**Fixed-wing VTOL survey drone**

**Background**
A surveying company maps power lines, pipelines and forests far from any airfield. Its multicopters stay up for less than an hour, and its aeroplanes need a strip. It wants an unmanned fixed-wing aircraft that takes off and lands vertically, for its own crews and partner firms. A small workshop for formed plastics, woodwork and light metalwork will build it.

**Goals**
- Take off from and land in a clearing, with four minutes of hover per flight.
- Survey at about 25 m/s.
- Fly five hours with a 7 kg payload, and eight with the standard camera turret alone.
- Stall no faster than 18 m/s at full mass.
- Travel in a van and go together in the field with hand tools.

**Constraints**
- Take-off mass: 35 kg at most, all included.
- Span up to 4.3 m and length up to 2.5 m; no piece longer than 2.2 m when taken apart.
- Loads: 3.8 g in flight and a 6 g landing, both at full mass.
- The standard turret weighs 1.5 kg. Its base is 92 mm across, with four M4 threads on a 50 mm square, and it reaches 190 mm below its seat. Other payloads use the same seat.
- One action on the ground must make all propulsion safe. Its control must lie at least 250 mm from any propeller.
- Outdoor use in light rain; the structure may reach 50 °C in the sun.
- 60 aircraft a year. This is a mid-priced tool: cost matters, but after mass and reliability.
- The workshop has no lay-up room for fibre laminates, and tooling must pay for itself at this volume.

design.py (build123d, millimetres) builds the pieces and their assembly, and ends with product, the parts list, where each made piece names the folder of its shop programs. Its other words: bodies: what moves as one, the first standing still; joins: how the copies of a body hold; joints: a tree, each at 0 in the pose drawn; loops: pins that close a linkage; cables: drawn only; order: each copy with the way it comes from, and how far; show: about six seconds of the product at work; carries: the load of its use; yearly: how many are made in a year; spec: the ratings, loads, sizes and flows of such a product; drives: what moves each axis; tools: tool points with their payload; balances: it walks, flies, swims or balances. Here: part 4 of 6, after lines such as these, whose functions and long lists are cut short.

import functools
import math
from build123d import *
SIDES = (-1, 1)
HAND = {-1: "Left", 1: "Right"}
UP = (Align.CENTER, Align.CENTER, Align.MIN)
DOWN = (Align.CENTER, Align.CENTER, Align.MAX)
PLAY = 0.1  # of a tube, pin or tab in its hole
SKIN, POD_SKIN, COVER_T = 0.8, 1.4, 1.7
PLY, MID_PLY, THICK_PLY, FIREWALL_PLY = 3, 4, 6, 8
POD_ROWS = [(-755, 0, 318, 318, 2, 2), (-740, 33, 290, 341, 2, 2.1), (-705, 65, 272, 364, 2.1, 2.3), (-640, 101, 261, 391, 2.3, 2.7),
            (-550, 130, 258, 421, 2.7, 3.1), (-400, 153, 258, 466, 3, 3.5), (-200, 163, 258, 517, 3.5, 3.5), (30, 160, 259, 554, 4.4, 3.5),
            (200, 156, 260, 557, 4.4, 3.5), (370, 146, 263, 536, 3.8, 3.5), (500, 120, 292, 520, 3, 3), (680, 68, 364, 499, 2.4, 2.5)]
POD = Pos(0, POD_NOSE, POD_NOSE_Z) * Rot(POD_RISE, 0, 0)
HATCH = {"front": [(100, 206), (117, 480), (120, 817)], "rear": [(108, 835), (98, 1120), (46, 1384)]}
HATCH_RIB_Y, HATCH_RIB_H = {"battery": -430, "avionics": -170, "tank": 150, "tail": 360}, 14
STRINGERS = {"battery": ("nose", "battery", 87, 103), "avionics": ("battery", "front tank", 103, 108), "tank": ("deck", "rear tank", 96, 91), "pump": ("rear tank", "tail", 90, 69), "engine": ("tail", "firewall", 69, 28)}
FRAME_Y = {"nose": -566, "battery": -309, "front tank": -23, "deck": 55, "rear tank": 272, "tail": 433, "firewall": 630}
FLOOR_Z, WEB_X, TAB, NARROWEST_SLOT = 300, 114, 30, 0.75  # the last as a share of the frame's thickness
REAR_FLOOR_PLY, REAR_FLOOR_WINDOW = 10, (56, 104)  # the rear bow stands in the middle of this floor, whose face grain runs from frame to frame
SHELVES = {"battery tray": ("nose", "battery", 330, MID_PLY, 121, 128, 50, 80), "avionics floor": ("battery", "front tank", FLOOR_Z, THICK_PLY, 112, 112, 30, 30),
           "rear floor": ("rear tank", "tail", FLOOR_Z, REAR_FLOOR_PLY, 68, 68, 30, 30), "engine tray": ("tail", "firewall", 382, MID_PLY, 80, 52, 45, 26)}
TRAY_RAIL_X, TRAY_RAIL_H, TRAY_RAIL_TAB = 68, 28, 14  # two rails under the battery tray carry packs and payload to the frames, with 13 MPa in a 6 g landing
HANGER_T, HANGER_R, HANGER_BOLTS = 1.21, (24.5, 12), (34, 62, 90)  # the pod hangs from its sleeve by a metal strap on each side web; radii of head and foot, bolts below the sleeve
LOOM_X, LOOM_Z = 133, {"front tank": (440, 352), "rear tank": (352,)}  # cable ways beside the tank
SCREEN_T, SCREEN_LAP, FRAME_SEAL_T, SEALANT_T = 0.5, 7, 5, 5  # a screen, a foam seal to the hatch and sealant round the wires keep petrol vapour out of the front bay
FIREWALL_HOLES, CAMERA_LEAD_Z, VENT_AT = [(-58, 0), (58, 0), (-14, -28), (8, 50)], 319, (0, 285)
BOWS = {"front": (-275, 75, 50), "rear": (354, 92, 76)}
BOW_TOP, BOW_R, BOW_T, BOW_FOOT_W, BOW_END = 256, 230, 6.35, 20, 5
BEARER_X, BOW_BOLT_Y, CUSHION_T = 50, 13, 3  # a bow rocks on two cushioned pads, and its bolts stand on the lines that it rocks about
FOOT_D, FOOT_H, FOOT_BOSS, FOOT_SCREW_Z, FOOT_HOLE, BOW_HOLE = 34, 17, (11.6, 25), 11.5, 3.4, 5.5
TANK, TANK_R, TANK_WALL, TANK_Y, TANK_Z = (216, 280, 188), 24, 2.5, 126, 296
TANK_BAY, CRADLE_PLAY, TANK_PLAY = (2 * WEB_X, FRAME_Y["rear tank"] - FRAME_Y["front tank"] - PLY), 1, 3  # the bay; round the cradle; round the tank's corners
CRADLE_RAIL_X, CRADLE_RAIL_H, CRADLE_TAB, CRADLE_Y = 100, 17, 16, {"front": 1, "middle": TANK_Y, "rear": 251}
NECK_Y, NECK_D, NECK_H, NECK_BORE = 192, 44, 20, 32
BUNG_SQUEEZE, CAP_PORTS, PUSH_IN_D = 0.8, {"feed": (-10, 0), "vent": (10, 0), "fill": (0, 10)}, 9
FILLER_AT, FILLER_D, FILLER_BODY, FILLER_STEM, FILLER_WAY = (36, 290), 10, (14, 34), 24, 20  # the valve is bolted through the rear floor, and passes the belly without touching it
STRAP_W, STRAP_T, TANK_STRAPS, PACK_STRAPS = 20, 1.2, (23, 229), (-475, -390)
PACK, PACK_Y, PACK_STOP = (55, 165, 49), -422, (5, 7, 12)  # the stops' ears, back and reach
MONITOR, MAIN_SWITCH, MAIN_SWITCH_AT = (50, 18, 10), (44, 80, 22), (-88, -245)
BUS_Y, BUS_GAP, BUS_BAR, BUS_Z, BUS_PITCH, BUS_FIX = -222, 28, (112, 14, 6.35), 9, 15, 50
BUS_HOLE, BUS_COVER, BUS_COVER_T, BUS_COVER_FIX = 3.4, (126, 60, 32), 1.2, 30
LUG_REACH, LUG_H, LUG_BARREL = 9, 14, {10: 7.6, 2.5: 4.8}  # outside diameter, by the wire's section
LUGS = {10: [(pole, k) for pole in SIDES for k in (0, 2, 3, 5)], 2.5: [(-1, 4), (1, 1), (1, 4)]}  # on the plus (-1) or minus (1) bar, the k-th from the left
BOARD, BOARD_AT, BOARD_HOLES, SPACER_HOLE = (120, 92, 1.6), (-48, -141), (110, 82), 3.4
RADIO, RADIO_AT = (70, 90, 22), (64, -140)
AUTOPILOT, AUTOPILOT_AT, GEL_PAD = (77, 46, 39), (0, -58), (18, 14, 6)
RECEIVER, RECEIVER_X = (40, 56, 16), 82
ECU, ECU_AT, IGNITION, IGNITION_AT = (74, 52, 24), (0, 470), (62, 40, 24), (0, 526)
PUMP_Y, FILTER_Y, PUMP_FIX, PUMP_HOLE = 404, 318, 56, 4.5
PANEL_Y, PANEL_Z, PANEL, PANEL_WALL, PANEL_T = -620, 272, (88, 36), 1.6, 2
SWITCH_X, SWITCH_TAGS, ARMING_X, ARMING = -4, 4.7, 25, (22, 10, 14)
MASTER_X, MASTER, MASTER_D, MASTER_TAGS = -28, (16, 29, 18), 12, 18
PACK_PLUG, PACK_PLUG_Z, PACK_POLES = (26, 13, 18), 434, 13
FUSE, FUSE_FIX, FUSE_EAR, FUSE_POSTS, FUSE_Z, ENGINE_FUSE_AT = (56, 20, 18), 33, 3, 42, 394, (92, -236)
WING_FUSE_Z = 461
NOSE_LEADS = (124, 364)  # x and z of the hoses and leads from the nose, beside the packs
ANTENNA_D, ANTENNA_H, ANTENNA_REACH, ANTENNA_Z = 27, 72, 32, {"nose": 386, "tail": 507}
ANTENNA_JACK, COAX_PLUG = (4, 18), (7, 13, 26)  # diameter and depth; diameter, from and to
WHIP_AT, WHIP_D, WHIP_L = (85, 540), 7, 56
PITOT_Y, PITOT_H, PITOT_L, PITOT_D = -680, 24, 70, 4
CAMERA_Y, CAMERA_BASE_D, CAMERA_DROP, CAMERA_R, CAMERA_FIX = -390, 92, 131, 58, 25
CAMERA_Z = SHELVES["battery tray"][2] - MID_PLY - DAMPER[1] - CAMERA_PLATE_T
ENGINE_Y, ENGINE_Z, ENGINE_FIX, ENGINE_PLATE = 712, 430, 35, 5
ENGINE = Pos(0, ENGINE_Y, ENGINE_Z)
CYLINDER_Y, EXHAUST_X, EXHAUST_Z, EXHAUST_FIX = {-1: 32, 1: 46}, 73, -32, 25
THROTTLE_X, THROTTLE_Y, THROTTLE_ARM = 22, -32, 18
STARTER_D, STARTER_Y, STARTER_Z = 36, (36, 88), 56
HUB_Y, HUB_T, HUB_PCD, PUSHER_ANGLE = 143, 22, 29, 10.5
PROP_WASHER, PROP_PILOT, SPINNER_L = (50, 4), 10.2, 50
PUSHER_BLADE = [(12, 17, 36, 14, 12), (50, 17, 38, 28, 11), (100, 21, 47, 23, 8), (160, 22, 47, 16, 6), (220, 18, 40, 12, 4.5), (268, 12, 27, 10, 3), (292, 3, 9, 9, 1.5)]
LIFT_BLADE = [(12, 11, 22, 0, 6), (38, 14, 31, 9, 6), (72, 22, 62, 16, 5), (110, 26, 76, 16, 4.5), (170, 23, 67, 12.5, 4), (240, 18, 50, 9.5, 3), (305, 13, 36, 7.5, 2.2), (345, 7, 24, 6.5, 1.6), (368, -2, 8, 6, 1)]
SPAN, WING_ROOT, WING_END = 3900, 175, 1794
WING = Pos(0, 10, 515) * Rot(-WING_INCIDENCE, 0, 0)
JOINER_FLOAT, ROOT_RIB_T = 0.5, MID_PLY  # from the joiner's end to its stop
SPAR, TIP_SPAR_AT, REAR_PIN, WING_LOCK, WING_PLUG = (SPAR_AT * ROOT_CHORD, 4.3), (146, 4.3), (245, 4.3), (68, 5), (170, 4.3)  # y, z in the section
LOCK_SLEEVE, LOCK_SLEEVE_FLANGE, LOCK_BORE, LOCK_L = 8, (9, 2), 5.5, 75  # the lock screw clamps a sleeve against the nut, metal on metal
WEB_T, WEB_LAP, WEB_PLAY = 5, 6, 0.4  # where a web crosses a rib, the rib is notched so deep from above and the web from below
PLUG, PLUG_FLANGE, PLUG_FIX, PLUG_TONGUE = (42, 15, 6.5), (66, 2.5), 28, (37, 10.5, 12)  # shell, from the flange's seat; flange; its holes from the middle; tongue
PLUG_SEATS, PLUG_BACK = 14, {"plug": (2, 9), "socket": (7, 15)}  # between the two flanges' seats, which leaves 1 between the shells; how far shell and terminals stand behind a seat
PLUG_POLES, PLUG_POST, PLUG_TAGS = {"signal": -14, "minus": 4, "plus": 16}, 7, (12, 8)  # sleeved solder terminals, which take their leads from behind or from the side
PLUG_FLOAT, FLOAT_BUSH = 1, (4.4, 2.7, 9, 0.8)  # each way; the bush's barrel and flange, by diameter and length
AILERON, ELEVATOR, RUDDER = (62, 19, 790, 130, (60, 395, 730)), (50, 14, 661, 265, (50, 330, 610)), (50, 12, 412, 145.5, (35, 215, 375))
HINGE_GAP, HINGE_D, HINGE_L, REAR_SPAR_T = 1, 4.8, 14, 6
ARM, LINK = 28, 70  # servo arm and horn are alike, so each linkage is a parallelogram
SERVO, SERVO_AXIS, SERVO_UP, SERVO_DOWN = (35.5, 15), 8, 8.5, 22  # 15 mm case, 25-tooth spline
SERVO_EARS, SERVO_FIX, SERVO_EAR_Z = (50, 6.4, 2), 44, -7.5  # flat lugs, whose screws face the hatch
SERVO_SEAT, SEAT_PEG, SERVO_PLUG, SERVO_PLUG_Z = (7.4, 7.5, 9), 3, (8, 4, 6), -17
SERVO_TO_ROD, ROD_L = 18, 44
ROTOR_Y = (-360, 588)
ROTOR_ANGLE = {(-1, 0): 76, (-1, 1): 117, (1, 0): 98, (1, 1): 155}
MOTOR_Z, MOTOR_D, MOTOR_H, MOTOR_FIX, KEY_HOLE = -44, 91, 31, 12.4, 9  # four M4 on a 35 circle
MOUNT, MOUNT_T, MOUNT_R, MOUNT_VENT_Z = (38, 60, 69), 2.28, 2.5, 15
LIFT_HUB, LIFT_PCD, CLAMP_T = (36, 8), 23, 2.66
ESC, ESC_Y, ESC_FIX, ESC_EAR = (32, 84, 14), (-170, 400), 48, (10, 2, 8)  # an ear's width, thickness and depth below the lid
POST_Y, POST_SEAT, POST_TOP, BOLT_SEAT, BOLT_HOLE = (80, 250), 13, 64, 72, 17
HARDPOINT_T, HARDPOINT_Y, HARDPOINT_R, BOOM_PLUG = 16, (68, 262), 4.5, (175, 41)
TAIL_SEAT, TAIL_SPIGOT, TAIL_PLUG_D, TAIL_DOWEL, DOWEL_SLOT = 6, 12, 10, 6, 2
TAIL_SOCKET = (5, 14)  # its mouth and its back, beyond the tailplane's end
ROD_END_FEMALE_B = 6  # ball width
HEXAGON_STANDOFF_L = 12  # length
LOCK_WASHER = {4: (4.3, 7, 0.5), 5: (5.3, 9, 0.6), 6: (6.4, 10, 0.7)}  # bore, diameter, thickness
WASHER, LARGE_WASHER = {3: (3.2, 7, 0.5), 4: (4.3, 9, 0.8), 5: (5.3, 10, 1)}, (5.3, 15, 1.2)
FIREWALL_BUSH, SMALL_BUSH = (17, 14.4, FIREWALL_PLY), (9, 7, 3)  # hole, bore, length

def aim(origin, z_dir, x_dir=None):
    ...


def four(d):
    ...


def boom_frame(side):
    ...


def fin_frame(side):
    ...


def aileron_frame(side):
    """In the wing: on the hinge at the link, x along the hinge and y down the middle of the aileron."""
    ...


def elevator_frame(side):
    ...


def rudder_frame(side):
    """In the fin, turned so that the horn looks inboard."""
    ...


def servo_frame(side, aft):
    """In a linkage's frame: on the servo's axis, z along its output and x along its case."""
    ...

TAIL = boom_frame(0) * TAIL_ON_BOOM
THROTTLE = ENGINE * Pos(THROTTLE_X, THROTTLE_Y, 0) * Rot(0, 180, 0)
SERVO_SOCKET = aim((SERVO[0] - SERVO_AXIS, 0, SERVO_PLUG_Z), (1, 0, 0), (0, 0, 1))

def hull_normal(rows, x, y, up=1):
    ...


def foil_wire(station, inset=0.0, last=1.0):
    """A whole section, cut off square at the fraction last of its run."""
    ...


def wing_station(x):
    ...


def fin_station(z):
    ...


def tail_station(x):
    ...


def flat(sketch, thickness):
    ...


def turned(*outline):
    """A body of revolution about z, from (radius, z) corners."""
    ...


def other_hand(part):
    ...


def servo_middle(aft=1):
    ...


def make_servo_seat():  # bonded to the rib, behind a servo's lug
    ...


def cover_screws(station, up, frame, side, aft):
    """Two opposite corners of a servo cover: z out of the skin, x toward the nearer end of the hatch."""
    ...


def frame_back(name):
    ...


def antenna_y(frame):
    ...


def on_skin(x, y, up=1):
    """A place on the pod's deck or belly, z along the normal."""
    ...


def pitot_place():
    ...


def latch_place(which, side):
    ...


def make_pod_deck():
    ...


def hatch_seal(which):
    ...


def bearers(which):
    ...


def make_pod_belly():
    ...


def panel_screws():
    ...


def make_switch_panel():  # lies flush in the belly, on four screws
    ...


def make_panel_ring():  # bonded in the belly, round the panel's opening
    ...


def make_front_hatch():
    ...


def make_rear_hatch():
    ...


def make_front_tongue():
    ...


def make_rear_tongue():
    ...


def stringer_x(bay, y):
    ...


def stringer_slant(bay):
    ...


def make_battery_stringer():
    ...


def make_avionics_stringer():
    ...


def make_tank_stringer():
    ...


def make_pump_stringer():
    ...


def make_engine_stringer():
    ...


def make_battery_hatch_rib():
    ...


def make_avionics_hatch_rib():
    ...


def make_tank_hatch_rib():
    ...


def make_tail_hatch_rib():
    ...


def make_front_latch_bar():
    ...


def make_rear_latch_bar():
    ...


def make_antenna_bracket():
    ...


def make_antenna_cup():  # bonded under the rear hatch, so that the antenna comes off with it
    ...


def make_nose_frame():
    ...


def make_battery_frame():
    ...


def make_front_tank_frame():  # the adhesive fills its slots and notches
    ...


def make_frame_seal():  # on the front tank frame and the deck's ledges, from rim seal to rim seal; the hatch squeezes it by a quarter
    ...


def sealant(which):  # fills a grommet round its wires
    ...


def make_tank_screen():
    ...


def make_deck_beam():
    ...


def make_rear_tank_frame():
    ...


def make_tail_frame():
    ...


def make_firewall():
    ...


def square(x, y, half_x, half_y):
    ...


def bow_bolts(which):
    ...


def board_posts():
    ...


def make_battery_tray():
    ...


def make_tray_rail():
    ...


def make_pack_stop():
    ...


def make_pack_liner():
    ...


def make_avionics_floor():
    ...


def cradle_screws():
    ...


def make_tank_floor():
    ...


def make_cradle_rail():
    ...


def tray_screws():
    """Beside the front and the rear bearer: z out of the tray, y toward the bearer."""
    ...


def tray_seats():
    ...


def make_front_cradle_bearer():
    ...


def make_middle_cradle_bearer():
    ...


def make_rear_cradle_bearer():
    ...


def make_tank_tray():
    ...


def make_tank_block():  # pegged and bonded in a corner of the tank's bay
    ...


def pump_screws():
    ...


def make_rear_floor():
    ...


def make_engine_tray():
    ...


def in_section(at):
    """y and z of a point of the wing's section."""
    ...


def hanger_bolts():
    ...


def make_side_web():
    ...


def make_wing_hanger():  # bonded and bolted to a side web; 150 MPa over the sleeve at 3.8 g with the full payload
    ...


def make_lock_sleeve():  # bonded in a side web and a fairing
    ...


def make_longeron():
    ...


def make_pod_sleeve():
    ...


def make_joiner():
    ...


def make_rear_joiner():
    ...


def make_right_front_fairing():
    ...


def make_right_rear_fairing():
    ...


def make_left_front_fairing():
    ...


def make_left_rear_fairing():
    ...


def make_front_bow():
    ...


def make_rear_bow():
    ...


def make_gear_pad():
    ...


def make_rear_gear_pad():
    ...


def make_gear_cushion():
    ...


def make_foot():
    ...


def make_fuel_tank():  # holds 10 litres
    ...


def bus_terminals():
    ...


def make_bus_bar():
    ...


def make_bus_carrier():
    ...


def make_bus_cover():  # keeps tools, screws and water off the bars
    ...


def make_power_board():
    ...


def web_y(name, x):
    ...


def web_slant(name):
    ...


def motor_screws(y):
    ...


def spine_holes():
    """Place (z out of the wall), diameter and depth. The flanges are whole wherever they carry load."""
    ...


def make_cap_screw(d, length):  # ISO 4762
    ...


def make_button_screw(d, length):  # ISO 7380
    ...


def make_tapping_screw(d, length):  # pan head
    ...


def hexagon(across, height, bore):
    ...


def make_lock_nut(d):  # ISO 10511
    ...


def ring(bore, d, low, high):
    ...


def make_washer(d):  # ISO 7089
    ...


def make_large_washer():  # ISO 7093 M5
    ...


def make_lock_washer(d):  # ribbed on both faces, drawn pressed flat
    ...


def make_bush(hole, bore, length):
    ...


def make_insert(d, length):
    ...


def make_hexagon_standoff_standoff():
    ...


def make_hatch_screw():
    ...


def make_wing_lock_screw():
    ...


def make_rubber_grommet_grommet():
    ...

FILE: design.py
# ---------------------------------------------------------------- bought units

def make_servo():
    long, wide, thick = SERVO_EARS
    with BuildPart() as case:
        with BuildSketch(Plane.XY.offset(-SERVO_DOWN)):
            with Locations((servo_middle(), 0)):
                RectangleRounded(*SERVO, 1)
        extrude(amount=SERVO_DOWN + SERVO_UP)
        with BuildSketch(Plane.XZ):
            with Locations((servo_middle(), SERVO_EAR_Z)):
                RectangleRounded(long, wide, 2)
                with GridLocations(SERVO_FIX, 0, 2, 1):
                    Circle(1.6, mode=Mode.SUBTRACT)
        extrude(amount=thick / 2, both=True)
        with Locations(SERVO_SOCKET):
            Box(SERVO_PLUG[0] - 1, SERVO_PLUG[1] - 1, 5, align=DOWN, mode=Mode.SUBTRACT)
        with Locations((0, 0, SERVO_UP)):
            Cylinder(6, 1.5, align=UP)
        with Locations((0, 0, SERVO_UP + 1.5)):
            Hole(3, 8)
    return case.part


def make_servo_plug():
    with BuildPart() as plug:
        Box(*SERVO_PLUG, align=UP)
        Box(SERVO_PLUG[0] - 1, SERVO_PLUG[1] - 1, 4.5, align=DOWN)
    return plug.part


def lever(top, *holes):
    """A servo arm or throttle lever along x, with a raised seat at z = top round each hole."""
    with BuildPart() as arm:
        with BuildSketch(Plane.XY.offset(top - 0.5)):
            Circle(5.5)
            Polygon((0, -5), (holes[-1], -3.5), (holes[-1], 3.5), (0, 5), align=None)
            with Locations((holes[-1], 0)):
                Circle(3.5)
        extrude(amount=-2.5)
        with Locations(*[(x, 0, top) for x in holes]):
            Cylinder(2.5, 1, align=DOWN)
            Hole(1.5)
    return arm.part


def make_servo_arm():
    top = SERVO_TO_ROD - ROD_END_FEMALE_B / 2
    with BuildPart() as output:
        add(lever(top, THROTTLE_ARM, ARM))
        add(turned((0, SERVO_UP - 6), (2.95, SERVO_UP - 6), (2.95, SERVO_UP + 1.7), (4.5, SERVO_UP + 1.7), (4.5, top - 1), (2.5, top - 1), (2.5, top + 1.2), (0, top + 1.2)))
    return output.part


def make_motor_base():
    with BuildPart() as base:
        add(turned((12, 0), (30, 0), (32, 2), (32, 5), (14.5, 5), (14.5, 22), (12, 22)))
        with Locations(*motor_screws(0)):
            Cylinder(2, 5, align=UP, mode=Mode.SUBTRACT)
    return base.part


def windings(bore, d, low, high, teeth):
    with BuildPart() as stator:
        add(ring(bore, 0.7 * d, low + 3, high - 3))
        with Locations((0, 0, low)):
            with PolarLocations(0.41 * d, teeth):
                Box(0.17 * d, 1.85 * d / teeth, high - low, align=UP)
    return stator.part


def make_motor_windings():
    return windings(29, 82, 5.5, 22.5, 24)


def make_motor_bearing():  # 6901-2RS, 12 x 24 x 6
    return turned((6.03, 0), (8, 0), (8, 0.5), (10, 0.5), (10, 0), (12, 0), (12, 6), (10, 6), (10, 5.5), (8, 5.5), (8, 6), (6.03, 6))


def make_motor_bell():
    r = MOTOR_D / 2
    with BuildPart() as bell:
        add(turned((0, 0.4), (7.5, 0.4), (7.5, 1.95), (6, 1.95), (6, 22.05), (7.5, 22.05), (7.5, 23.5), (r - 3.5, 23.5), (r - 3.5, 10), (r, 10), (r, 24.5), (r - 2.5, 27), (20, 27.5), (LIFT_HUB[0] / 2, MOTOR_H), (0, MOTOR_H)))
        with Locations((0, 0, 23)):
            with PolarLocations(31, 8):
                Cylinder(8.5, 6, align=UP, mode=Mode.SUBTRACT)
        with Locations((0, 0, MOTOR_H)):
            with PolarLocations(LIFT_PCD / 2, 4):
                Hole(1.5, 6.5)
    return bell.part


def propeller(rows, hub, bore, circle, screw):
    """Turns clockwise seen from +z, the way it pulls."""
    sections = [Rot(-twist, 0, 0) * foil_wire((r, -ahead, chord, thick, 0.03 * chord if twist else 0, 0)) for r, ahead, chord, twist, thick in rows]
    with BuildPart() as prop:
        Cylinder(hub[0] / 2, hub[1])
        blade = Solid.make_loft(sections)
        add([blade, Rot(0, 0, 180) * blade])
        Hole(bore / 2)
        with PolarLocations(circle / 2, 4, 45):
            Hole(screw / 2 + 0.1)
    return prop.part


@functools.cache
def make_cw_propeller():  # 29 x 9.5 inch
    return propeller(LIFT_BLADE, LIFT_HUB, 10, LIFT_PCD, 3)


def make_ccw_propeller():
    return other_hand(make_cw_propeller())


def make_pusher():  # 23 x 12 inch
    return propeller(PUSHER_BLADE, (PROP_WASHER[0], HUB_T), 10.1, HUB_PCD, 5)


def make_spinner():
    r = PROP_WASHER[0] / 2
    with BuildPart() as spinner:
        with BuildSketch(Plane.XZ):
            with BuildLine():
                ThreePointArc((r, 0), (r - 4.5, SPINNER_L / 2), (5, SPINNER_L))
                Polyline((5, SPINNER_L), (4.5, SPINNER_L), (4.5, SPINNER_L - 10), (2.7, SPINNER_L - 10), (2.7, SPINNER_L - 14), (11, SPINNER_L - 14))
                ThreePointArc((11, SPINNER_L - 14), (r - 5.5, SPINNER_L / 2 - 4), (r - 2, 0))
                Line((r - 2, 0), (r, 0))
            make_face()
        revolve(axis=Axis.Z)
    return spinner.part


def make_speed_controller():
    with BuildPart() as esc:
        Box(*ESC, align=DOWN)
        with Locations(*[(x, 0, -ESC[2]) for x in range(-12, 13, 4)]):
            Box(2, ESC[1], 4, align=UP, mode=Mode.SUBTRACT)
        with BuildSketch(Plane.XY.offset(-ESC_EAR[2])):
            SlotCenterToCenter(2 * ESC_FIX, ESC_EAR[0], rotation=90)
            with GridLocations(0, 2 * ESC_FIX, 1, 2):
                Circle(1.6, mode=Mode.SUBTRACT)
        extrude(amount=-ESC_EAR[1])
    return esc.part


AFT = aim((0, 0, 0), (0, 1, 0), (1, 0, 0))


def make_crankcase():
    with BuildPart() as case:
        add(AFT * turned((9, -48), (15, -48), (13, -42), (13, 0), (31, 0), (31, 72), (19, 85), (19, 104), (8.55, 104), (8.55, 66), (26, 66), (26, 10), (9, 10)))
        with BuildSketch(Plane.XZ):
            RectangleRounded(2 * ENGINE_FIX + 14, 2 * ENGINE_FIX + 14, 7)
            Circle(20, mode=Mode.SUBTRACT)
            with GridLocations(2 * ENGINE_FIX, 2 * ENGINE_FIX, 2, 2):
                Circle(2.65, mode=Mode.SUBTRACT)
        extrude(amount=-ENGINE_PLATE)
        for s, y in CYLINDER_Y.items():
            with Locations(aim((s * 27, y, 0), (s, 0, 0), (0, 1, 0))):
                Cylinder(22, 81, align=UP)
                with Locations(*[(0, 0, 22 + 7 * k) for k in range(9)]):
                    add(flat(rounded(58, 54, 16), 2))
            with Locations((s * EXHAUST_X, y, EXHAUST_Z)):
                Box(24, 2 * EXHAUST_FIX + 10, 13, align=UP)
                with GridLocations(0, 2 * EXHAUST_FIX, 1, 2):
                    Cylinder(2, 10, align=UP, mode=Mode.SUBTRACT)
        with Locations(aim((0, THROTTLE_Y, 0), (1, 0, 0))):
            Cylinder(6, 31)
            Cylinder(2.55, 32, mode=Mode.SUBTRACT)
        with Locations(AFT):
            Cylinder(9, 50, align=DOWN, mode=Mode.SUBTRACT)
        with Locations((0, STARTER_Y[0] + 20, 28)):  # seat for the starter
            Box(20, 28, STARTER_Z - 28 - STARTER_D / 3, align=UP)
        add(Pos(0, 0, STARTER_Z) * AFT * make_starter(), mode=Mode.SUBTRACT)
        with Locations((0, -14, -11)):  # injector
            Cylinder(6, 17, align=DOWN)
    return case.part


def rounded(wide, long, r):
    with BuildSketch() as outline:
        RectangleRounded(wide, long, r)
    return outline.sketch


def make_plug_cap():
    with BuildPart() as cap:
        add(turned((0, 0), (9, 0), (9, 8), (7.5, 9), (7.5, 25), (5, 28), (0, 28)))
        with Locations(aim((0, 0, 19), (1, 0, 0))):
            Cylinder(5, 22, align=UP)
    return cap.part


def make_starter():
    """With the gear that it throws against the generator's rotor."""
    r, (front, rear) = STARTER_D / 2, STARTER_Y
    return turned((0, front), (r - 9, front), (r - 3, front + 2), (r, front + 6), (r, rear), (6, rear), (6, rear + 5), (r - 2, rear + 5), (r - 2, rear + 11), (0, rear + 11))


def make_generator_windings():
    return windings(38, 68, 87, 103, 18)


def make_crankshaft():
    """With its web, the generator's rotor and the propeller's hub."""
    with BuildPart() as crank:
        add(turned((0, 52), (23, 52), (23, 65.9), (8.5, 65.9), (8.5, 104.1), (12, 104.1), (12, 106), (35.5, 106), (35.5, 92), (39, 92), (39, 110), (20, 114), (20, HUB_Y - 18), (23, HUB_Y - 16),
                   (23, HUB_Y), (5, HUB_Y), (5, HUB_Y + HUB_T + 14), (2.5, HUB_Y + HUB_T + 14), (2.5, HUB_Y + HUB_T - 6), (0, HUB_Y + HUB_T - 6)))
        with Locations((0, 0, HUB_Y)):
            with PolarLocations(HUB_PCD / 2, 4):
                Hole(2.5, 16)
    return crank.part


def make_throttle_lever():
    with BuildPart() as throttle:
        add(lever(THROTTLE_X - ROD_END_FEMALE_B / 2, THROTTLE_ARM))
        Cylinder(2.5, 33)
        with Locations(Rot(90, 45, 0)):
            Cylinder(8.7, 1)
    return throttle.part


def make_silencer():
    with BuildPart() as silencer:
        add(flat(rounded(24, 2 * EXHAUST_FIX + 10, 4), 3))
        with GridLocations(0, 2 * EXHAUST_FIX, 1, 2):
            Hole(2.2)
        Box(22, 24, 14, align=UP)
        add(aim((-30, 0, 26), (1, 0, 0)) * turned((0, 0), (15, 0), (19, 4), (19, 116), (13, 126), (0, 126)))
        add(aim((90, 0, 21), (1, 0, 0)) * turned((0, 0), (7.5, 0), (7.5, 72), (6.5, 72), (6.5, 10), (0, 10)))
    return silencer.part


def make_camera_base():
    with BuildPart() as base:
        add(turned((0, 0), (CAMERA_BASE_D / 2, 0), (CAMERA_BASE_D / 2, -58), (15.05, -58), (15.05, -46), (0, -46)))
        with Locations(*square(0, 0, CAMERA_FIX, CAMERA_FIX)):
            Hole(2, 9)
    return base.part


def make_camera_yoke():
    with BuildPart() as yoke:
        add(turned((0, -46.1), (15, -46.1), (15, -59), (CAMERA_BASE_D / 2, -59), (66, -64), (66, -72), (0, -72)))
        for s in SIDES:
            with BuildSketch(Plane.YZ.offset(s * 52)):
                Polygon((-18, -68), (-30, -CAMERA_DROP), (30, -CAMERA_DROP), (18, -68), align=None)
                with Locations((0, -CAMERA_DROP)):
                    Circle(30)
                    Circle(10.05, mode=Mode.SUBTRACT)
            extrude(amount=s * 11)
    return yoke.part


CAMERA_EYES = [(-17, 4, 34), (20, 6, 28), (3, -23, 14)]  # x, z, diameter: thermal, zoom and rangefinder


def make_camera_ball():
    with BuildPart() as ball:
        Sphere(CAMERA_R)
        with Locations((0, 14, 0)):
            Box(103, 110, 2 * CAMERA_R + 2, mode=Mode.INTERSECT)
        with Locations(Rot(0, 90, 0)):
            Cylinder(10, 126)
        for x, z, d in CAMERA_EYES:
            with Locations(aim((x, -41, z), (0, 1, 0))):
                Cylinder(d / 2, 5, align=UP, mode=Mode.SUBTRACT)
    return ball.part


def make_camera_window(d):
    return turned((0, 0), (d / 2, 0), (d / 2, 2), (0, 3))


def casing(size, r, ports=()):
    """A bought module. ports: where its sockets sit on the lid."""
    with BuildPart() as case:
        Box(*size, align=UP)
        fillet(case.edges(), r)
        for x, y in ports:
            with Locations((x, y, size[2])):
                Box(10, 5, 4, align=DOWN, mode=Mode.SUBTRACT)
    return case.part


def make_pack():
    return casing(PACK, 3)


def make_autopilot():
    return casing(AUTOPILOT, 3, [(x, y) for x in (-26, -13, 0, 13, 26) for y in (-13, 13)])


def make_gel_pad():
    return casing(GEL_PAD, 0.5)


def make_radio():
    return casing(RADIO, 2, [(x, y) for x in (-20, 0, 20) for y in (-35, 35)])


def make_receiver():
    return casing(RECEIVER, 2, [(0, -18), (0, 0)])


def make_engine_controller():
    return casing(ECU, 2, [(-22, 16), (-8, 16), (4, 16), (22, 16), (-28, 0), (4, 0), (26, 0), (-22, -16), (0, -16), (19, -16)])


def make_main_switch():
    return casing(MAIN_SWITCH, 2, [(-12, 30), (0, 30), (12, 30), (-12, 18), (12, 18)])


def make_cell_monitor():
    return casing(MONITOR, 1)


def make_ignition():
    return casing(IGNITION, 2, [(-18, 10), (18, 10), (0, -10)])


def strap(wide, high, r):
    """Round a load with rounded shoulders, and under its shelf."""
    with BuildPart() as band:
        for grow, mode in ((STRAP_T, Mode.ADD), (0, Mode.SUBTRACT)):
            with BuildSketch(Plane.XZ) as outline:
                with Locations((0, -MID_PLY - grow)):
                    Rectangle(wide + 2 * grow, high + MID_PLY + 2 * grow, align=(Align.CENTER, Align.MIN))
                fillet(outline.vertices().group_by(Axis.Y)[-1], r + grow)
            extrude(amount=STRAP_W / 2, both=True, mode=mode)
    return band.part


def make_pack_strap():
    return strap(4 * PACK[0], PACK[2], 3)


def make_tank_strap():
    return strap(TANK[0], TANK[2], TANK_R)


def make_tank_cap():
    r, foot = NECK_BORE / 2 + BUNG_SQUEEZE, TANK_WALL + 3 - TANK[2] - NECK_H
    with BuildPart() as cap:
        add(turned((0, -10), (r - 2, -10), (r + 0.4, -5), (r, -TANK_WALL - 0.4), (r, 0), (NECK_D / 2, 0), (NECK_D / 2, 8), (0, 9)))  # the bung, as its screw has spread it
        with Locations((0, 0, 9)):  # the spreading screw's head
            add(hexagon(7, 4, 3).moved(Pos(0, 0, -1)))
        with Locations(*[(*CAP_PORTS[port], foot) for port in ("feed", "fill")]):  # weighted pick-up hoses: the engine's has a felt, and the other fills and empties the tank from its floor
            Cylinder(2.5, -foot, align=UP)
            Cylinder(5, 20, align=UP)
        with Locations(*CAP_PORTS.values()):  # push-in fittings
            Cylinder(PUSH_IN_D / 2, 17, align=UP)
            Hole(1.5)
    return cap.part


def make_fill_valve():  # it opens only while the pump's probe is in it
    (d, long), r, shoulder = FILLER_BODY, FILLER_D / 2, FILLER_WAY / 2 - 1
    return turned((0, 6 - long), (2.5, 6 - long), (2.5, -long), (d / 2 - 1, -long), (d / 2, 1 - long), (d / 2, -3), (shoulder, -3), (shoulder, 0), (r, 0), (r, FILLER_STEM - 7),
                  (PUSH_IN_D / 2 - 0.5, FILLER_STEM - 7), (PUSH_IN_D / 2 - 0.5, FILLER_STEM), (0, FILLER_STEM))


def make_valve_nut():  # ISO 4035 M10 x 0.75
    return hexagon(16, 5, FILLER_D)


def inline_unit(d, length):
    """A can with a push-in fitting at each end, on a foot."""
    with BuildPart() as unit:
        add(flat(rounded(2 * PUMP_FIX + 14, 16, 4), 2))
        with GridLocations(2 * PUMP_FIX, 0, 2, 1):
            Hole(2.2)
        with Locations(aim((0, 0, d / 2 + 1), (1, 0, 0))):
            Cylinder(d / 2, length)
            Cylinder(PUSH_IN_D / 2, length + 20)
    return unit.part


def make_fuel_pump():
    return inline_unit(30, 78)


def make_fuel_filter():
    return inline_unit(22, 50)


def make_ring_lug(section):
    with BuildPart() as lug:
        with BuildSketch():
            with Locations((0, LUG_REACH / 2)):
                SlotCenterToCenter(LUG_REACH, 10, rotation=90)
            Circle(2.65, mode=Mode.SUBTRACT)
        extrude(amount=1)
        with Locations((0, LUG_REACH)):
            Cylinder(LUG_BARREL[section] / 2, LUG_H, align=UP)
    return lug.part


def keyed(play):
    with BuildSketch() as outline:
        Trapezoid(PLUG_TONGUE[0] + 2 * play, PLUG_TONGUE[1] + 2 * play, 80)
    return outline.sketch


def connector_body(half, face, hole):
    """Its flange's seat lies at z = 0, its terminals lie along x, and it looks the way of face."""
    shell, terminals = PLUG_BACK[half]
    with BuildPart() as body:
        with BuildSketch(Plane.XY.offset(-face * shell)):
            RectangleRounded(*PLUG[:2], 2)
        extrude(amount=face * (shell + PLUG[2]))
        with BuildSketch():
            RectangleRounded(PLUG_FLANGE[0], PLUG[1], 2)
            with GridLocations(2 * PLUG_FIX, 0, 2, 1):
                Circle(hole / 2, mode=Mode.SUBTRACT)
        extrude(amount=face * PLUG_FLANGE[1])
        with BuildSketch():
            with Locations((PLUG_POLES["minus"], 0), (PLUG_POLES["plus"], 0)):
                Circle(PLUG_POST / 2)
            with Locations((PLUG_POLES["signal"], 0)):
                RectangleRounded(*PLUG_TAGS, 1)
        extrude(amount=-face * terminals)
    return body.part

def make_joint_plug():
    with BuildPart() as plug:
        add(connector_body("plug", 1, 3.2))
        extrude(Plane.XY.offset(PLUG[2]) * keyed(0), amount=PLUG_TONGUE[2], dir=(0, 0, 1))
        chamfer(plug.faces().sort_by(Axis.Z)[-1].edges(), 1)
    return plug.part


def make_joint_socket():
    with BuildPart() as socket:
        add(connector_body("socket", -1, FLOAT_BUSH[0] + 2 * PLUG_FLOAT))
        extrude(Plane.XY.offset(-PLUG[2]) * keyed(0.2), amount=PLUG_TONGUE[2] - 0.5, dir=(0, 0, 1), mode=Mode.SUBTRACT)
        chamfer(socket.faces().sort_by(Axis.Z)[0].inner_wires()[0].edges(), 0.8)
    return socket.part


def make_float_bush():
    d, long, flange, t = FLOAT_BUSH
    return turned((1.55, 0), (d / 2, 0), (d / 2, long), (flange / 2, long), (flange / 2, long + t), (1.55, long + t))


def make_tail_plug():
    return turned((0, -14), (TAIL_PLUG_D / 2, -14), (TAIL_PLUG_D / 2, 0), (3.2, 0), (3.2, 10.5), (2.7, 11), (0, 11))


def make_tail_socket():
    long = TAIL_SOCKET[1] - TAIL_SOCKET[0]
    return turned((3.3, 0), (TAIL_PLUG_D / 2, 0), (TAIL_PLUG_D / 2, long), (0, long), (0, long - 2), (3.3, long - 2))


def pack_key(grip=0.0):
    with BuildSketch() as outline:
        Trapezoid(PACK_PLUG[0] - 3 + grip, PACK_PLUG[1] - 3 + grip, 78)
    return outline.sketch


def make_pack_socket():  # its flange lies behind the frame
    with BuildPart() as socket:
        Box(*PACK_PLUG[:2], PLY + 2, align=UP)
        Box(PACK_PLUG[0] + 6, PACK_PLUG[1] + 6, 2, align=DOWN)
        Box(*PACK_PLUG[:2], 14, align=DOWN)
        extrude(Plane.XY.offset(PLY + 2) * pack_key(), amount=-10, mode=Mode.SUBTRACT)
    return socket.part


def make_pack_plug():
    with BuildPart() as plug:
        Box(*PACK_PLUG, align=UP)
        fillet(plug.edges().filter_by(Axis.Z), 2)
        extrude(pack_key(PLAY), amount=-9.5)
    return plug.part


def make_fuse():  # in its holder, under a lid
    with BuildPart() as holder:
        add(casing(FUSE, 1.5))
        with BuildSketch():
            SlotCenterToCenter(2 * FUSE_FIX, 10)
            with GridLocations(2 * FUSE_FIX, 0, 2, 1):
                Circle(1.6, mode=Mode.SUBTRACT)
        extrude(amount=FUSE_EAR)
    return holder.part


def make_arming_socket():  # its flange lies on the panel's back
    wide, thick, long = ARMING
    with BuildPart() as socket:
        Box(*ARMING, align=DOWN)
        with Locations((0, 0, -PANEL_T)):
            Box(wide + 6, thick + 6, 2, align=DOWN)
        Box(wide - 3, thick - 3, long - 4, align=DOWN, mode=Mode.SUBTRACT)
    return socket.part


def make_arming_plug():
    wide, thick, long = ARMING
    with BuildPart() as plug:
        Box(wide, thick - 4, 18, align=UP)
        fillet(plug.edges().filter_by(Axis.Y).group_by(Axis.Z)[-1], 6)
        Box(wide, thick, 4, align=UP)
        Box(wide - 3, thick - 3, long - 4.5, align=DOWN)
        with Locations(aim((0, 0, 12), (0, 1, 0))):  # eye for a pull cord
            Cylinder(2.5, thick, mode=Mode.SUBTRACT)
    return plug.part


def make_ignition_switch():
    with BuildPart() as switch:
        add(turned((0, 0), (3, 0), (3, 9), (1.1, 9), (1.5, 18), (0, 19.5)))
        Box(13, 8, 10, align=DOWN)
        with GridLocations(SWITCH_TAGS, 0, 2, 1):
            Box(0.8, 2, 14, align=DOWN)
    return switch.part


def make_switch_nut():
    return hexagon(8, 2, 6)


def make_master_switch():  # its lever is pulled out before it throws
    r = MASTER_D / 2
    with BuildPart() as switch:
        add(turned((0, 0), (r, 0), (r, 10), (2, 10), (2, 14), (4, 15), (4, 23), (0, 24)))
        Box(*MASTER, align=DOWN)
        with GridLocations(0, MASTER_TAGS, 1, 2):
            Box(6, 0.8, MASTER[2] + 8, align=DOWN)
    return switch.part


def make_master_nut():  # ISO 4035 M12 x 0.75
    return hexagon(18, 6, MASTER_D)


def make_coax_plug():
    (jack, deep), (d, start, end) = ANTENNA_JACK, COAX_PLUG
    return turned((jack / 2, -start), (d / 2, -start), (d / 2, -end), (0, -end), (0, -deep), (jack / 2, -deep))


def make_rtk_antenna():
    r, (jack, deep) = ANTENNA_D / 2, ANTENNA_JACK
    return turned((0, -deep), (jack / 2, -deep), (jack / 2, -8), (3, -8), (3, 0), (r, 0), (r, 32), (r - 0.8, 33), (r - 0.8, 36), (r - 0.3, 37), (r - 1, ANTENNA_H - 2), (r - 3, ANTENNA_H), (0, ANTENNA_H))


def make_whip_antenna():
    return turned((0, -10), (2.98, -10), (2.98, 0.04), (WHIP_D / 2 + 1, 0.04), (WHIP_D / 2 + 1, 14), (WHIP_D / 2, 16), (WHIP_D / 2 - 1, WHIP_L - 1), (0, WHIP_L))


def make_pitot_tube():
    with BuildPart() as pitot:
        add(turned((0, -12), (2.98, -12), (2.98, PITOT_H + 3), (0, PITOT_H + 4)))
        add(aim((0, 0, 0), hull_normal(POD_ROWS, 0, PITOT_Y)) * turned((0, 0.04), (6, 0.04), (6, 0.8), (3, 3), (0, 3)))  # its foot lies on the nose
        add(aim((0, 0, PITOT_H), (0, -1, 0)) * turned((0, 0), (PITOT_D / 2, 0), (PITOT_D / 2, PITOT_L - 3), (1.2, PITOT_L), (0.8, PITOT_L), (0.8, 10), (0, 10)))
    return pitot.part


# ---------------------------------------------------------------- assembly

def in_wing(side, x, thickness):
    """Stands a flat piece in the wing as a rib, its inboard face at x."""
    return WING * Plane.YZ.offset(x if side > 0 else -x - thickness).location


def along_wing(side, at):
    return WING * Pos(0, *at) * Rot(0, 90 - 90 * side, 0)


def facing_out(side, x, at):
    return WING * aim((side * x, *at), (side, 0, 0), (0, 1, 0))


def as_frame(y, thickness):
    """Stands a flat piece across the aircraft, its front face at y."""
    return Plane.XZ.offset(-y - thickness).location


def as_rib(x):
    return Plane.YZ.offset(x).location


def as_spar(side):
    """In a linkage's frame: stands a rear spar before the hinge, its length running the way of the side."""
    return aim((0, -HINGE_GAP - REAR_SPAR_T * (side < 0), 0), (0, -side, 0), (side, 0, 0))


def as_web(name, side):
    c, s = math.cos(web_slant(name)), math.sin(web_slant(name))
    return WING * aim((0, web_y(name, 0), 0), (s, -side * c, 0), (side * c, s, 0)) * Pos(0, 0, -WEB_T / 2)


def as_stringer(bay, side):
    c, s, y = math.cos(stringer_slant(bay)), side * math.sin(stringer_slant(bay)), frame_back(STRINGERS[bay][0])
    return aim((side * stringer_x(bay, y), y, 0), (c, -s, 0), (s, c, 0)) * Pos(0, 0, -PLY / 2)


def across(side, y, thickness):
    """Stands a flat piece across the aircraft, its middle at y and its x running outboard."""
    return Pos(0, y, 0) * Rot(0, 0, 90 - 90 * side) * as_frame(-thickness / 2, thickness)


def in_grommet(side, z):
    return Pos(side * LOOM_X, 0, z) * across(side, FRAME_Y["front tank"] + PLY / 2, SEALANT_T)


def lying(shelf_name):
    return Pos(0, 0, SHELVES[shelf_name][2] - SHELVES[shelf_name][3])


FLIP = Rot(180, 0, 0)
SURFACES = {"aileron": AILERON, "elevator": ELEVATOR, "rudder": RUDDER}
# The seven linkages: name, frame, the way the servo's output points, the way its case points
LINKAGES = ([(f"{HAND[s].lower()} aileron", WING * aileron_frame(s), s, 1) for s in SIDES] + [(f"{HAND[s].lower()} elevator", TAIL * elevator_frame(s), s, 1) for s in SIDES]
            + [(f"{HAND[s].lower()} rudder", fin_frame(s) * rudder_frame(s), s, -1) for s in SIDES] + [("throttle", THROTTLE, -1, -1)])
# The six servo covers: the surface's place, its section, the skin that is opened, and the linkage within that surface
SERVO_COVERS = ([(WING, wing_station, -1, aileron_frame(s), s, 1) for s in SIDES] + [(TAIL, tail_station, -1, elevator_frame(s), s, 1) for s in SIDES]
                + [(fin_frame(s), fin_station, s, rudder_frame(s), s, -1) for s in SIDES])
RODS = [(frame * Pos(0, 0, -THROTTLE_ARM if name == "throttle" else -ARM), s) for name, frame, s, _ in LINKAGES]
ROD_ENDS = [rod * aim((0, (e - 1) * LINK / 2, 0), (0, e, 0), (0, 0, 1)) for rod, _ in RODS for e in SIDES]
# The servos' lugs, and which way along y the hatch lies
EARS = [(frame * servo_frame(s, aft) * Pos(servo_middle() + e * SERVO_FIX / 2, 0, 0), -s * aft) for _, frame, s, aft in LINKAGES for e in SIDES]
SERVO_SOCKETS = [frame * servo_frame(s, aft) * SERVO_SOCKET for _, frame, s, aft in LINKAGES]
FLAPS = [(name, frame, s, SURFACES[name.split()[1]]) for name, frame, s, _ in LINKAGES[:-1]]
ROTORS = [(s, k, boom_frame(s) * Pos(0, y, MOTOR_Z)) for s in SIDES for k, y in enumerate(ROTOR_Y)]
SHAFT = ENGINE * aim((0, 0, 0), (0, 1, 0), (1, 0, 0)) * Rot(0, 0, PUSHER_ANGLE + 45)
CAMERA = Pos(0, CAMERA_Y, CAMERA_Z)
FEET = [aim((s * (half + BOW_R + BOW_T / 2), y, 0), (0, 0, 1), (s, 0, 0)) for y, half, _ in BOWS.values() for s in SIDES]
BUS_BARS = [Pos(0, BUS_Y + s * BUS_GAP / 2, FLOOR_Z + BUS_Z) * Rot(0, 0, 90 - 90 * s) for s in SIDES]
SWITCH, MASTER_SWITCH, KEY = (aim((x, PANEL_Y, z), (0, 0, -1), (1, 0, 0)) for x, z in ((SWITCH_X, PANEL_Z + PANEL_T), (MASTER_X, PANEL_Z + PANEL_T), (ARMING_X, PANEL_Z)))
MONITORS = [aim((s * PACK[0], FRAME_Y["battery"], FUSE_Z), (0, -1, 0), (1, 0, 0)) for s in SIDES]
PACK_ENDS = [Pos(0, PACK_Y + end * PACK[1] / 2, SHELVES["battery tray"][2]) * Rot(0, 0, 90 - 90 * end) for end in SIDES]
BEARERS = [at for which in BOWS for at in bearers(which)]
FILLER = Pos(*FILLER_AT, FLOOR_Z - REAR_FLOOR_PLY)
TANK_BLOCKS = [Pos(s * WEB_X, TANK_Y + end * TANK_BAY[1] / 2, TANK_Z) * Rot(0, 0, turn) for s, end, turn in ((-1, -1, 0), (-1, 1, 270), (1, -1, 90), (1, 1, 180))]
CRADLE_SCREWS = [Pos(*at, TANK_Z - MID_PLY) * FLIP for at in cradle_screws()]
HANGER_SEATS = [aim((s * WEB_X, *at), (-s, 0, 0), (0, 0, 1)) for s in SIDES for at in hanger_bolts()]
FITTINGS = [facing_out(s, WING_ROOT + ROOT_RIB_T, SPAR) for s in SIDES]
PLUGS = {"root": [facing_out(s, WING_ROOT, WING_PLUG) * FLIP for s in SIDES], "boom": [boom_frame(s) * Pos(0, *BOOM_PLUG) * Rot(0, 0, 90) for s in SIDES]}
SOCKETS = {joint: [at * Pos(0, 0, PLUG_SEATS) for at in places] for joint, places in PLUGS.items()}
PLUG_SCREWS = {joint: [at * Pos(e * PLUG_FIX, 0, PLUG_FLANGE[1]) for at in places for e in SIDES] for joint, places in PLUGS.items()}
FLOAT_BUSHES = {joint: [at * Pos(e * PLUG_FIX, 0, 0) * FLIP for at in places for e in SIDES] for joint, places in SOCKETS.items()}
SOCKET_SCREWS = {joint: [at * Pos(0, 0, FLOAT_BUSH[1] + FLOAT_BUSH[3]) for at in places] for joint, places in FLOAT_BUSHES.items()}
STUDS = square(0, 0, ENGINE_FIX, ENGINE_FIX)
SILENCERS = [ENGINE * aim((s * EXHAUST_X, y, EXHAUST_Z), (0, 0, -1), (s, 0, 0)) for s, y in CYLINDER_Y.items()]
BRACKETS = [Pos(0, antenna_y(f), ANTENNA_Z[f]) * Rot(0, 0, 180 * (f == "nose")) for f in ("nose", "tail")]
LATCHES = [latch_place(which, s) for which in HATCH for s in SIDES]
CLIPS = [boom_frame(s) * Pos(0, y + end * ESC_FIX, 0) for s in SIDES for y in ESC_Y for end in SIDES]
SPINE_BUSHES = [boom_frame(s) * place for s in SIDES for place, d, _ in spine_holes() if d == SMALL_BUSH[0]]
PACK_X = [(k - 1.5) * PACK[0] for k in range(4)]
PACK_SOCKETS = [aim((x, frame_back("battery"), PACK_PLUG_Z), (0, -1, 0), (1, 0, 0)) for x in PACK_X]
FUSES = [*(aim((s * PACK[0], frame_back("battery"), z), (0, 1, 0), (1, 0, 0)) for z in (FUSE_Z, WING_FUSE_Z) for s in SIDES), Pos(*ENGINE_FUSE_AT, FLOOR_Z) * Rot(0, 0, 90)]
FUSE_EARS = [at * Pos(e * FUSE_FIX, 0, 0) for at in FUSES for e in SIDES]
COVER_SCREWS = [place * at for place, *cover in SERVO_COVERS for at in cover_screws(*cover)]
LUG_SEATS = {section: [BUS_BARS[pole > 0] * Pos(pole * bus_terminals()[k], 0, BUS_BAR[2]) for pole, k in lugs] for section, lugs in LUGS.items()}
# Seats of the screws that have a lock washer
TERMINALS = [at * Pos(0, 0, 1) for places in LUG_SEATS.values() for at in places]
SILENCER_SEATS = [at * Pos(0, s * EXHAUST_FIX, 3) for at in SILENCERS for s in SIDES]
PUSHER_SEATS = [SHAFT * Pos(0, 0, HUB_Y + HUB_T + PROP_WASHER[1]) * at for at in four(HUB_PCD)]
BOOM_SEATS = [boom_frame(s) * Pos(0, y, BOLT_SEAT) for s in SIDES for y in POST_Y]
MOTOR_SEATS = [at * Pos(*xy, MOUNT_T) for _, _, at in ROTORS for xy in motor_screws(0)]


def flap_place(frame, side, size):
    return frame * Rot(0, 90 - 90 * side, 0) * Pos(-size[3], 0, 0)


def turning(side, k, frame):
    """A rotor's bell as it stands, z down its shaft."""
    return frame * Rot(0, 0, ROTOR_ANGLE[side, k] + 45) * FLIP


def lift_propeller(side, k, frame):
    return frame * Rot(0, 0, ROTOR_ANGLE[side, k]) * Pos(0, 0, -MOTOR_H - LIFT_HUB[1] / 2)


def clockwise(side, k):
    return (side > 0) == (k == 0)


def tail_end(side, x, y):
    return TAIL * aim((side * x, y, 0), (side, 0, 0))


if __name__ == "__main__":
    screw = functools.cache(make_cap_screw)
    lock_nut, lock_washer, washer = ({d: make(d) for d in sizes} for make, sizes in ((make_lock_nut, WASHER), (make_lock_washer, LOCK_WASHER), (make_washer, WASHER)))

    def each(part, places):
        return [place * part for place in places]

    def per_side(part, place):
        return [place(s) * part for s in SIDES]

    def locked(d, length):
        """A cap screw that stands on its lock washer."""
        return Pos(0, 0, LOCK_WASHER[d][2]) * screw(d, length)

    assembly = Compound(children=[
        POD * make_pod_belly(),  # Pod belly-1
        POD * make_pod_deck(),  # Pod deck-1
        POD * make_front_hatch(),  # Front hatch-1
        POD * make_rear_hatch(),  # Rear hatch-1
        make_front_tongue(),  # Front tongue-1
        make_rear_tongue(),  # Rear tongue-1
        as_frame(HATCH_RIB_Y["battery"], PLY) * make_battery_hatch_rib(),  # Battery hatch rib-1
        as_frame(HATCH_RIB_Y["avionics"], PLY) * make_avionics_hatch_rib(),  # Avionics hatch rib-1
        as_frame(HATCH_RIB_Y["tank"], PLY) * make_tank_hatch_rib(),  # Tank hatch rib-1
        as_frame(HATCH_RIB_Y["tail"], PLY) * make_tail_hatch_rib(),  # Tail hatch rib-1
        *per_side(make_battery_stringer(), lambda s: as_stringer("battery", s)),  # Battery stringer
        *per_side(make_avionics_stringer(), lambda s: as_stringer("avionics", s)),  # Avionics stringer
        *per_side(make_tank_stringer(), lambda s: as_stringer("tank", s)),  # Tank stringer
        *per_side(make_pump_stringer(), lambda s: as_stringer("pump", s)),  # Pump stringer
        *per_side(make_engine_stringer(), lambda s: as_stringer("engine", s)),  # Engine stringer
        POD * hatch_seal("front"),  # Front hatch seal-1
        POD * hatch_seal("rear"),  # Rear hatch seal-1
        make_front_latch_bar(),  # Front latch bar-1
        make_rear_latch_bar(),  # Rear latch bar-1
        *each(make_insert(4, 8), [at * Pos(0, 0, -POD_SKIN - 0.6) for at in LATCHES]),  # Latch insert
        *each(make_hatch_screw(), LATCHES),  # Hatch screw
        as_frame(FRAME_Y["nose"], PLY) * make_nose_frame(),  # Nose frame-1
        as_frame(FRAME_Y["battery"], PLY) * make_battery_frame(),  # Battery frame-1
        as_frame(FRAME_Y["front tank"], PLY) * make_front_tank_frame(),  # Front tank frame-1
        as_frame(FRAME_Y["front tank"] - SCREEN_T, SCREEN_T) * make_tank_screen(),  # Tank screen-1
        across(1, FRAME_Y["front tank"] + PLY / 2, FRAME_SEAL_T) * make_frame_seal(),  # Frame seal-1
        *per_side(sealant("wing"), lambda s: in_grommet(s, LOOM_Z["front tank"][0])),  # Wing loom sealant
        in_grommet(-1, LOOM_Z["front tank"][1]) * sealant("left"),  # Left loom sealant-1
        in_grommet(1, LOOM_Z["front tank"][1]) * sealant("right"),  # Right loom sealant-1
        as_frame(FRAME_Y["deck"], PLY) * make_deck_beam(),  # Deck beam-1
        as_frame(FRAME_Y["rear tank"], PLY) * make_rear_tank_frame(),  # Rear tank frame-1
        as_frame(FRAME_Y["tail"], PLY) * make_tail_frame(),  # Tail frame-1
        as_frame(FRAME_Y["firewall"], FIREWALL_PLY) * make_firewall(),  # Firewall-1
        lying("battery tray") * make_battery_tray(),  # Battery tray-1
        *per_side(make_tray_rail(), lambda s: as_rib(s * TRAY_RAIL_X - MID_PLY / 2)),  # Tray rail
        lying("avionics floor") * make_avionics_floor(),  # Avionics floor-1
        lying("rear floor") * make_rear_floor(),  # Rear floor-1
        lying("engine tray") * make_engine_tray(),  # Engine tray-1
        *per_side(make_side_web(), lambda s: as_rib(s * (WEB_X + MID_PLY / 2) - MID_PLY / 2)),  # Side web
        *per_side(make_wing_hanger(), lambda s: aim((s * (WEB_X + MID_PLY), *in_section(SPAR)), (s, 0, 0), (0, 0, -1))),  # Wing hanger
        *each(washer[3], HANGER_SEATS),  # Hanger washer
        *each(make_button_screw(3, 12), [at * Pos(0, 0, WASHER[3][2]) for at in HANGER_SEATS]),  # Hanger bolt
        *each(lock_nut[3], [at * Pos(0, 0, -MID_PLY - HANGER_T) * FLIP for at in HANGER_SEATS]),  # Hanger nut
        *per_side(make_longeron(), lambda s: POD * Rot(0, 90 - 90 * s, 0) * Pos(0, 0, -MID_PLY / 2)),  # Longeron
        along_wing(1, SPAR) * make_pod_sleeve(),  # Pod sleeve-1
        along_wing(1, SPAR) * make_joiner(),  # Joiner-1
        along_wing(1, REAR_PIN) * make_rear_joiner(),  # Rear joiner-1
        WING * make_left_front_fairing(),  # Left front fairing-1
        WING * make_left_rear_fairing(),  # Left rear fairing-1
        WING * make_right_front_fairing(),  # Right front fairing-1
        WING * make_right_rear_fairing(),  # Right rear fairing-1
        *each(make_joint_socket(), SOCKETS["root"]),  # Root socket
        *each(make_float_bush(), FLOAT_BUSHES["root"]),  # Root float bush
        *each(make_tapping_screw(2.9, 9.5), SOCKET_SCREWS["root"]),  # Root socket screw
        *per_side(make_lock_sleeve(), lambda s: facing_out(s, WEB_X, WING_LOCK)),  # Lock sleeve
        *per_side(make_wing_lock_screw(), lambda s: facing_out(s, WEB_X - LOCK_SLEEVE_FLANGE[1], WING_LOCK) * FLIP),  # Wing lock screw
        # landing gear
        Pos(0, BOWS["front"][0], 0) * make_front_bow(),  # Front bow-1
        Pos(0, BOWS["rear"][0], 0) * make_rear_bow(),  # Rear bow-1
        *each(make_gear_cushion(), [Pos(*at, BOW_TOP) for at in BEARERS]),  # Gear cushion
        *each(make_gear_pad(), [Pos(*at, BOW_TOP + CUSHION_T) for at in bearers("front")]),  # Gear pad
        *each(make_rear_gear_pad(), [Pos(*at, BOW_TOP + CUSHION_T) for at in bearers("rear")]),  # Rear gear pad
        *each(make_button_screw(5, 60), [Pos(*at, BOW_TOP - BOW_T) * FLIP for b in BOWS for at in bow_bolts(b)]),  # Bow bolt
        *each(make_large_washer(), [Pos(*at, FLOOR_Z) for b in BOWS for at in bow_bolts(b)]),  # Bow washer
        *each(lock_nut[5], [Pos(*at, FLOOR_Z + LARGE_WASHER[2]) for b in BOWS for at in bow_bolts(b)]),  # Bow nut
        *each(make_foot(), FEET),  # Foot
        *each(make_button_screw(3, 16), [at * aim((FOOT_BOSS[0] / 2, 0, FOOT_SCREW_Z), (1, 0, 0)) for at in FEET]),  # Foot screw
        *each(lock_nut[3], [at * aim((-FOOT_BOSS[0] / 2, 0, FOOT_SCREW_Z), (-1, 0, 0), (0, 1, 0)) for at in FEET]),  # Foot nut
        # fuel
        Pos(0, TANK_Y, TANK_Z) * make_fuel_tank(),  # Fuel tank-1
        Pos(0, NECK_Y, TANK_Z + TANK[2] + NECK_H) * make_tank_cap(),  # Tank cap-1
        *each(make_tank_strap(), [Pos(0, y, TANK_Z) for y in TANK_STRAPS]),  # Tank strap
        Pos(0, 0, TANK_Z - MID_PLY) * make_tank_floor(),  # Tank floor-1
        *per_side(make_cradle_rail(), lambda s: as_rib(s * CRADLE_RAIL_X - MID_PLY / 2)),  # Cradle rail
        across(1, CRADLE_Y["front"], PLY) * make_front_cradle_bearer(),  # Front cradle bearer-1
        across(1, CRADLE_Y["middle"], PLY) * make_middle_cradle_bearer(),  # Middle cradle bearer-1
        across(1, CRADLE_Y["rear"], PLY) * make_rear_cradle_bearer(),  # Rear cradle bearer-1
        *each(make_servo_seat(), tray_seats()),  # Tray seat
        POD * make_tank_tray(),  # Tank tray-1
        *each(make_tapping_screw(2.9, 9.5), [at * Pos(0, 0, PLAY) for at in tray_screws()]),  # Tray screw
        *each(make_tank_block(), TANK_BLOCKS),  # Tank block
        *each(make_insert(4, 8), [at * Pos(0, 0, -MID_PLY) for at in CRADLE_SCREWS]),  # Cradle insert
        *each(washer[4], CRADLE_SCREWS),  # Cradle washer
        *each(screw(4, 12), [at * Pos(0, 0, WASHER[4][2]) for at in CRADLE_SCREWS]),  # Cradle screw
        on_skin(*VENT_AT, -1) * make_bush(*SMALL_BUSH),  # Vent bush-1
        FILLER * make_fill_valve(),  # Fill valve-1
        FILLER * Pos(0, 0, REAR_FLOOR_PLY) * make_valve_nut(),  # Valve nut-1
        Pos(0, FILTER_Y, FLOOR_Z) * make_fuel_filter(),  # Fuel filter-1
        Pos(0, PUMP_Y, FLOOR_Z) * make_fuel_pump(),  # Fuel pump-1
        *each(screw(4, 18), [Pos(*at, FLOOR_Z - REAR_FLOOR_PLY) * FLIP for at in pump_screws()]),  # Pump screw
        *each(lock_nut[4], [Pos(*at, FLOOR_Z + 2) for at in pump_screws()]),  # Pump nut
        # supply and avionics
        *each(make_pack(), [Pos(x, PACK_Y, SHELVES["battery tray"][2]) for x in PACK_X]),  # Pack
        *each(make_pack_socket(), PACK_SOCKETS),  # Pack socket
        *each(make_pack_plug(), [at * Pos(0, 0, PLY + 2) for at in PACK_SOCKETS]),  # Pack plug
        *each(make_fuse(), FUSES[:2]),  # Pack fuse
        *each(make_fuse(), FUSES[2:4]),  # Wing fuse
        FUSES[4] * make_fuse(),  # Engine fuse-1
        *each(screw(3, 12), [at * Pos(0, 0, FUSE_EAR) for at in FUSE_EARS[:8]]),  # Fuse screw
        *each(screw(3, 14), [at * Pos(0, 0, FUSE_EAR) for at in FUSE_EARS[8:]]),  # Engine fuse screw
        *each(lock_nut[3], [at * Pos(0, 0, -PLY if k < 8 else -THICK_PLY) * FLIP for k, at in enumerate(FUSE_EARS)]),  # Fuse nut
        *per_side(make_bush(*SMALL_BUSH), lambda s: aim((s * NOSE_LEADS[0], FRAME_Y["battery"], NOSE_LEADS[1]), (0, -1, 0))),  # Frame bush
        *each(make_pack_stop(), PACK_ENDS),  # Pack stop
        *each(make_pack_liner(), PACK_ENDS),  # Pack liner
        *each(make_pack_strap(), [Pos(0, y, SHELVES["battery tray"][2]) for y in PACK_STRAPS]),  # Pack strap
        *each(make_cell_monitor(), MONITORS),  # Cell monitor
        Pos(*MAIN_SWITCH_AT, FLOOR_Z) * make_main_switch(),  # Main switch-1
        make_switch_panel(),  # Switch panel-1
        make_panel_ring(),  # Panel ring-1
        *each(make_tapping_screw(2.9, 9.5), panel_screws()),  # Panel screw
        MASTER_SWITCH * make_master_switch(),  # Master switch-1
        MASTER_SWITCH * Pos(0, 0, PANEL_T) * make_master_nut(),  # Master nut-1
        KEY * make_arming_socket(),  # Arming socket-1
        KEY * make_arming_plug(),  # Arming plug-1
        SWITCH * make_ignition_switch(),  # Ignition switch-1
        SWITCH * Pos(0, 0, PANEL_T) * make_switch_nut(),  # Switch nut-1
        *each(make_rubber_grommet_grommet(), [aim((s * LOOM_X, FRAME_Y[f], z), (0, -1, 0)) for f in LOOM_Z for z in LOOM_Z[f] for s in SIDES]),  # Grommet
        Pos(0, BUS_Y, FLOOR_Z) * make_bus_carrier(),  # Bus carrier-1
        *each(make_bus_bar(), BUS_BARS),  # Bus bar
        *each(make_tapping_screw(2.9, 13), [bar * Pos(s * BUS_FIX, 0, BUS_BAR[2]) for bar in BUS_BARS for s in SIDES]),  # Bus screw
        *each(make_ring_lug(10), LUG_SEATS[10]),  # Ring lug
        *each(make_ring_lug(2.5), LUG_SEATS[2.5]),  # Small lug
        *each(lock_washer[5], TERMINALS),  # Terminal washer
        *each(locked(5, 8), TERMINALS),  # Terminal screw
        Pos(0, BUS_Y, FLOOR_Z) * make_bus_cover(),  # Bus cover-1
        *per_side(make_tapping_screw(2.9, 9.5), lambda s: Pos(s * BUS_COVER_FIX, BUS_Y, FLOOR_Z + BUS_COVER[2])),  # Bus cover screw

        Pos(*BOARD_AT, FLOOR_Z + HEXAGON_STANDOFF_L) * make_power_board(),  # Power board-1
        *each(make_hexagon_standoff_standoff(), [Pos(*at, FLOOR_Z) for at in board_posts()]),  # Board spacer
        *each(screw(3, 10), [Pos(*at, FLOOR_Z - THICK_PLY) * FLIP for at in board_posts()]),  # Spacer screw
        *each(screw(3, 6), [Pos(*at, FLOOR_Z + HEXAGON_STANDOFF_L + BOARD[2]) for at in board_posts()]),  # Board screw
        *each(make_gel_pad(), [Pos(*at, FLOOR_Z) for at in square(*AUTOPILOT_AT, 26, 13)]),  # Gel pad
        Pos(*AUTOPILOT_AT, FLOOR_Z + GEL_PAD[2]) * make_autopilot(),  # Autopilot-1
        Pos(*RADIO_AT, FLOOR_Z) * make_radio(),  # Radio-1
        *per_side(make_receiver(), lambda s: Pos(s * RECEIVER_X, AUTOPILOT_AT[1], FLOOR_Z)),  # RTK receiver
        Pos(*ECU_AT, SHELVES["engine tray"][2]) * make_engine_controller(),  # Engine controller-1
        Pos(*IGNITION_AT, SHELVES["engine tray"][2]) * make_ignition(),  # Ignition-1
        BRACKETS[0] * make_antenna_bracket(),  # Antenna bracket-1
        make_antenna_cup(),  # Antenna cup-1
        *each(make_insert(6, 10), BRACKETS),  # Antenna insert
        *each(make_rtk_antenna(), BRACKETS),  # RTK antenna
        *each(make_coax_plug(), BRACKETS),  # Coax plug
        *per_side(make_whip_antenna(), lambda s: on_skin(s * WHIP_AT[0], WHIP_AT[1])),  # Whip antenna
        pitot_place() * make_pitot_tube(),  # Pitot tube-1
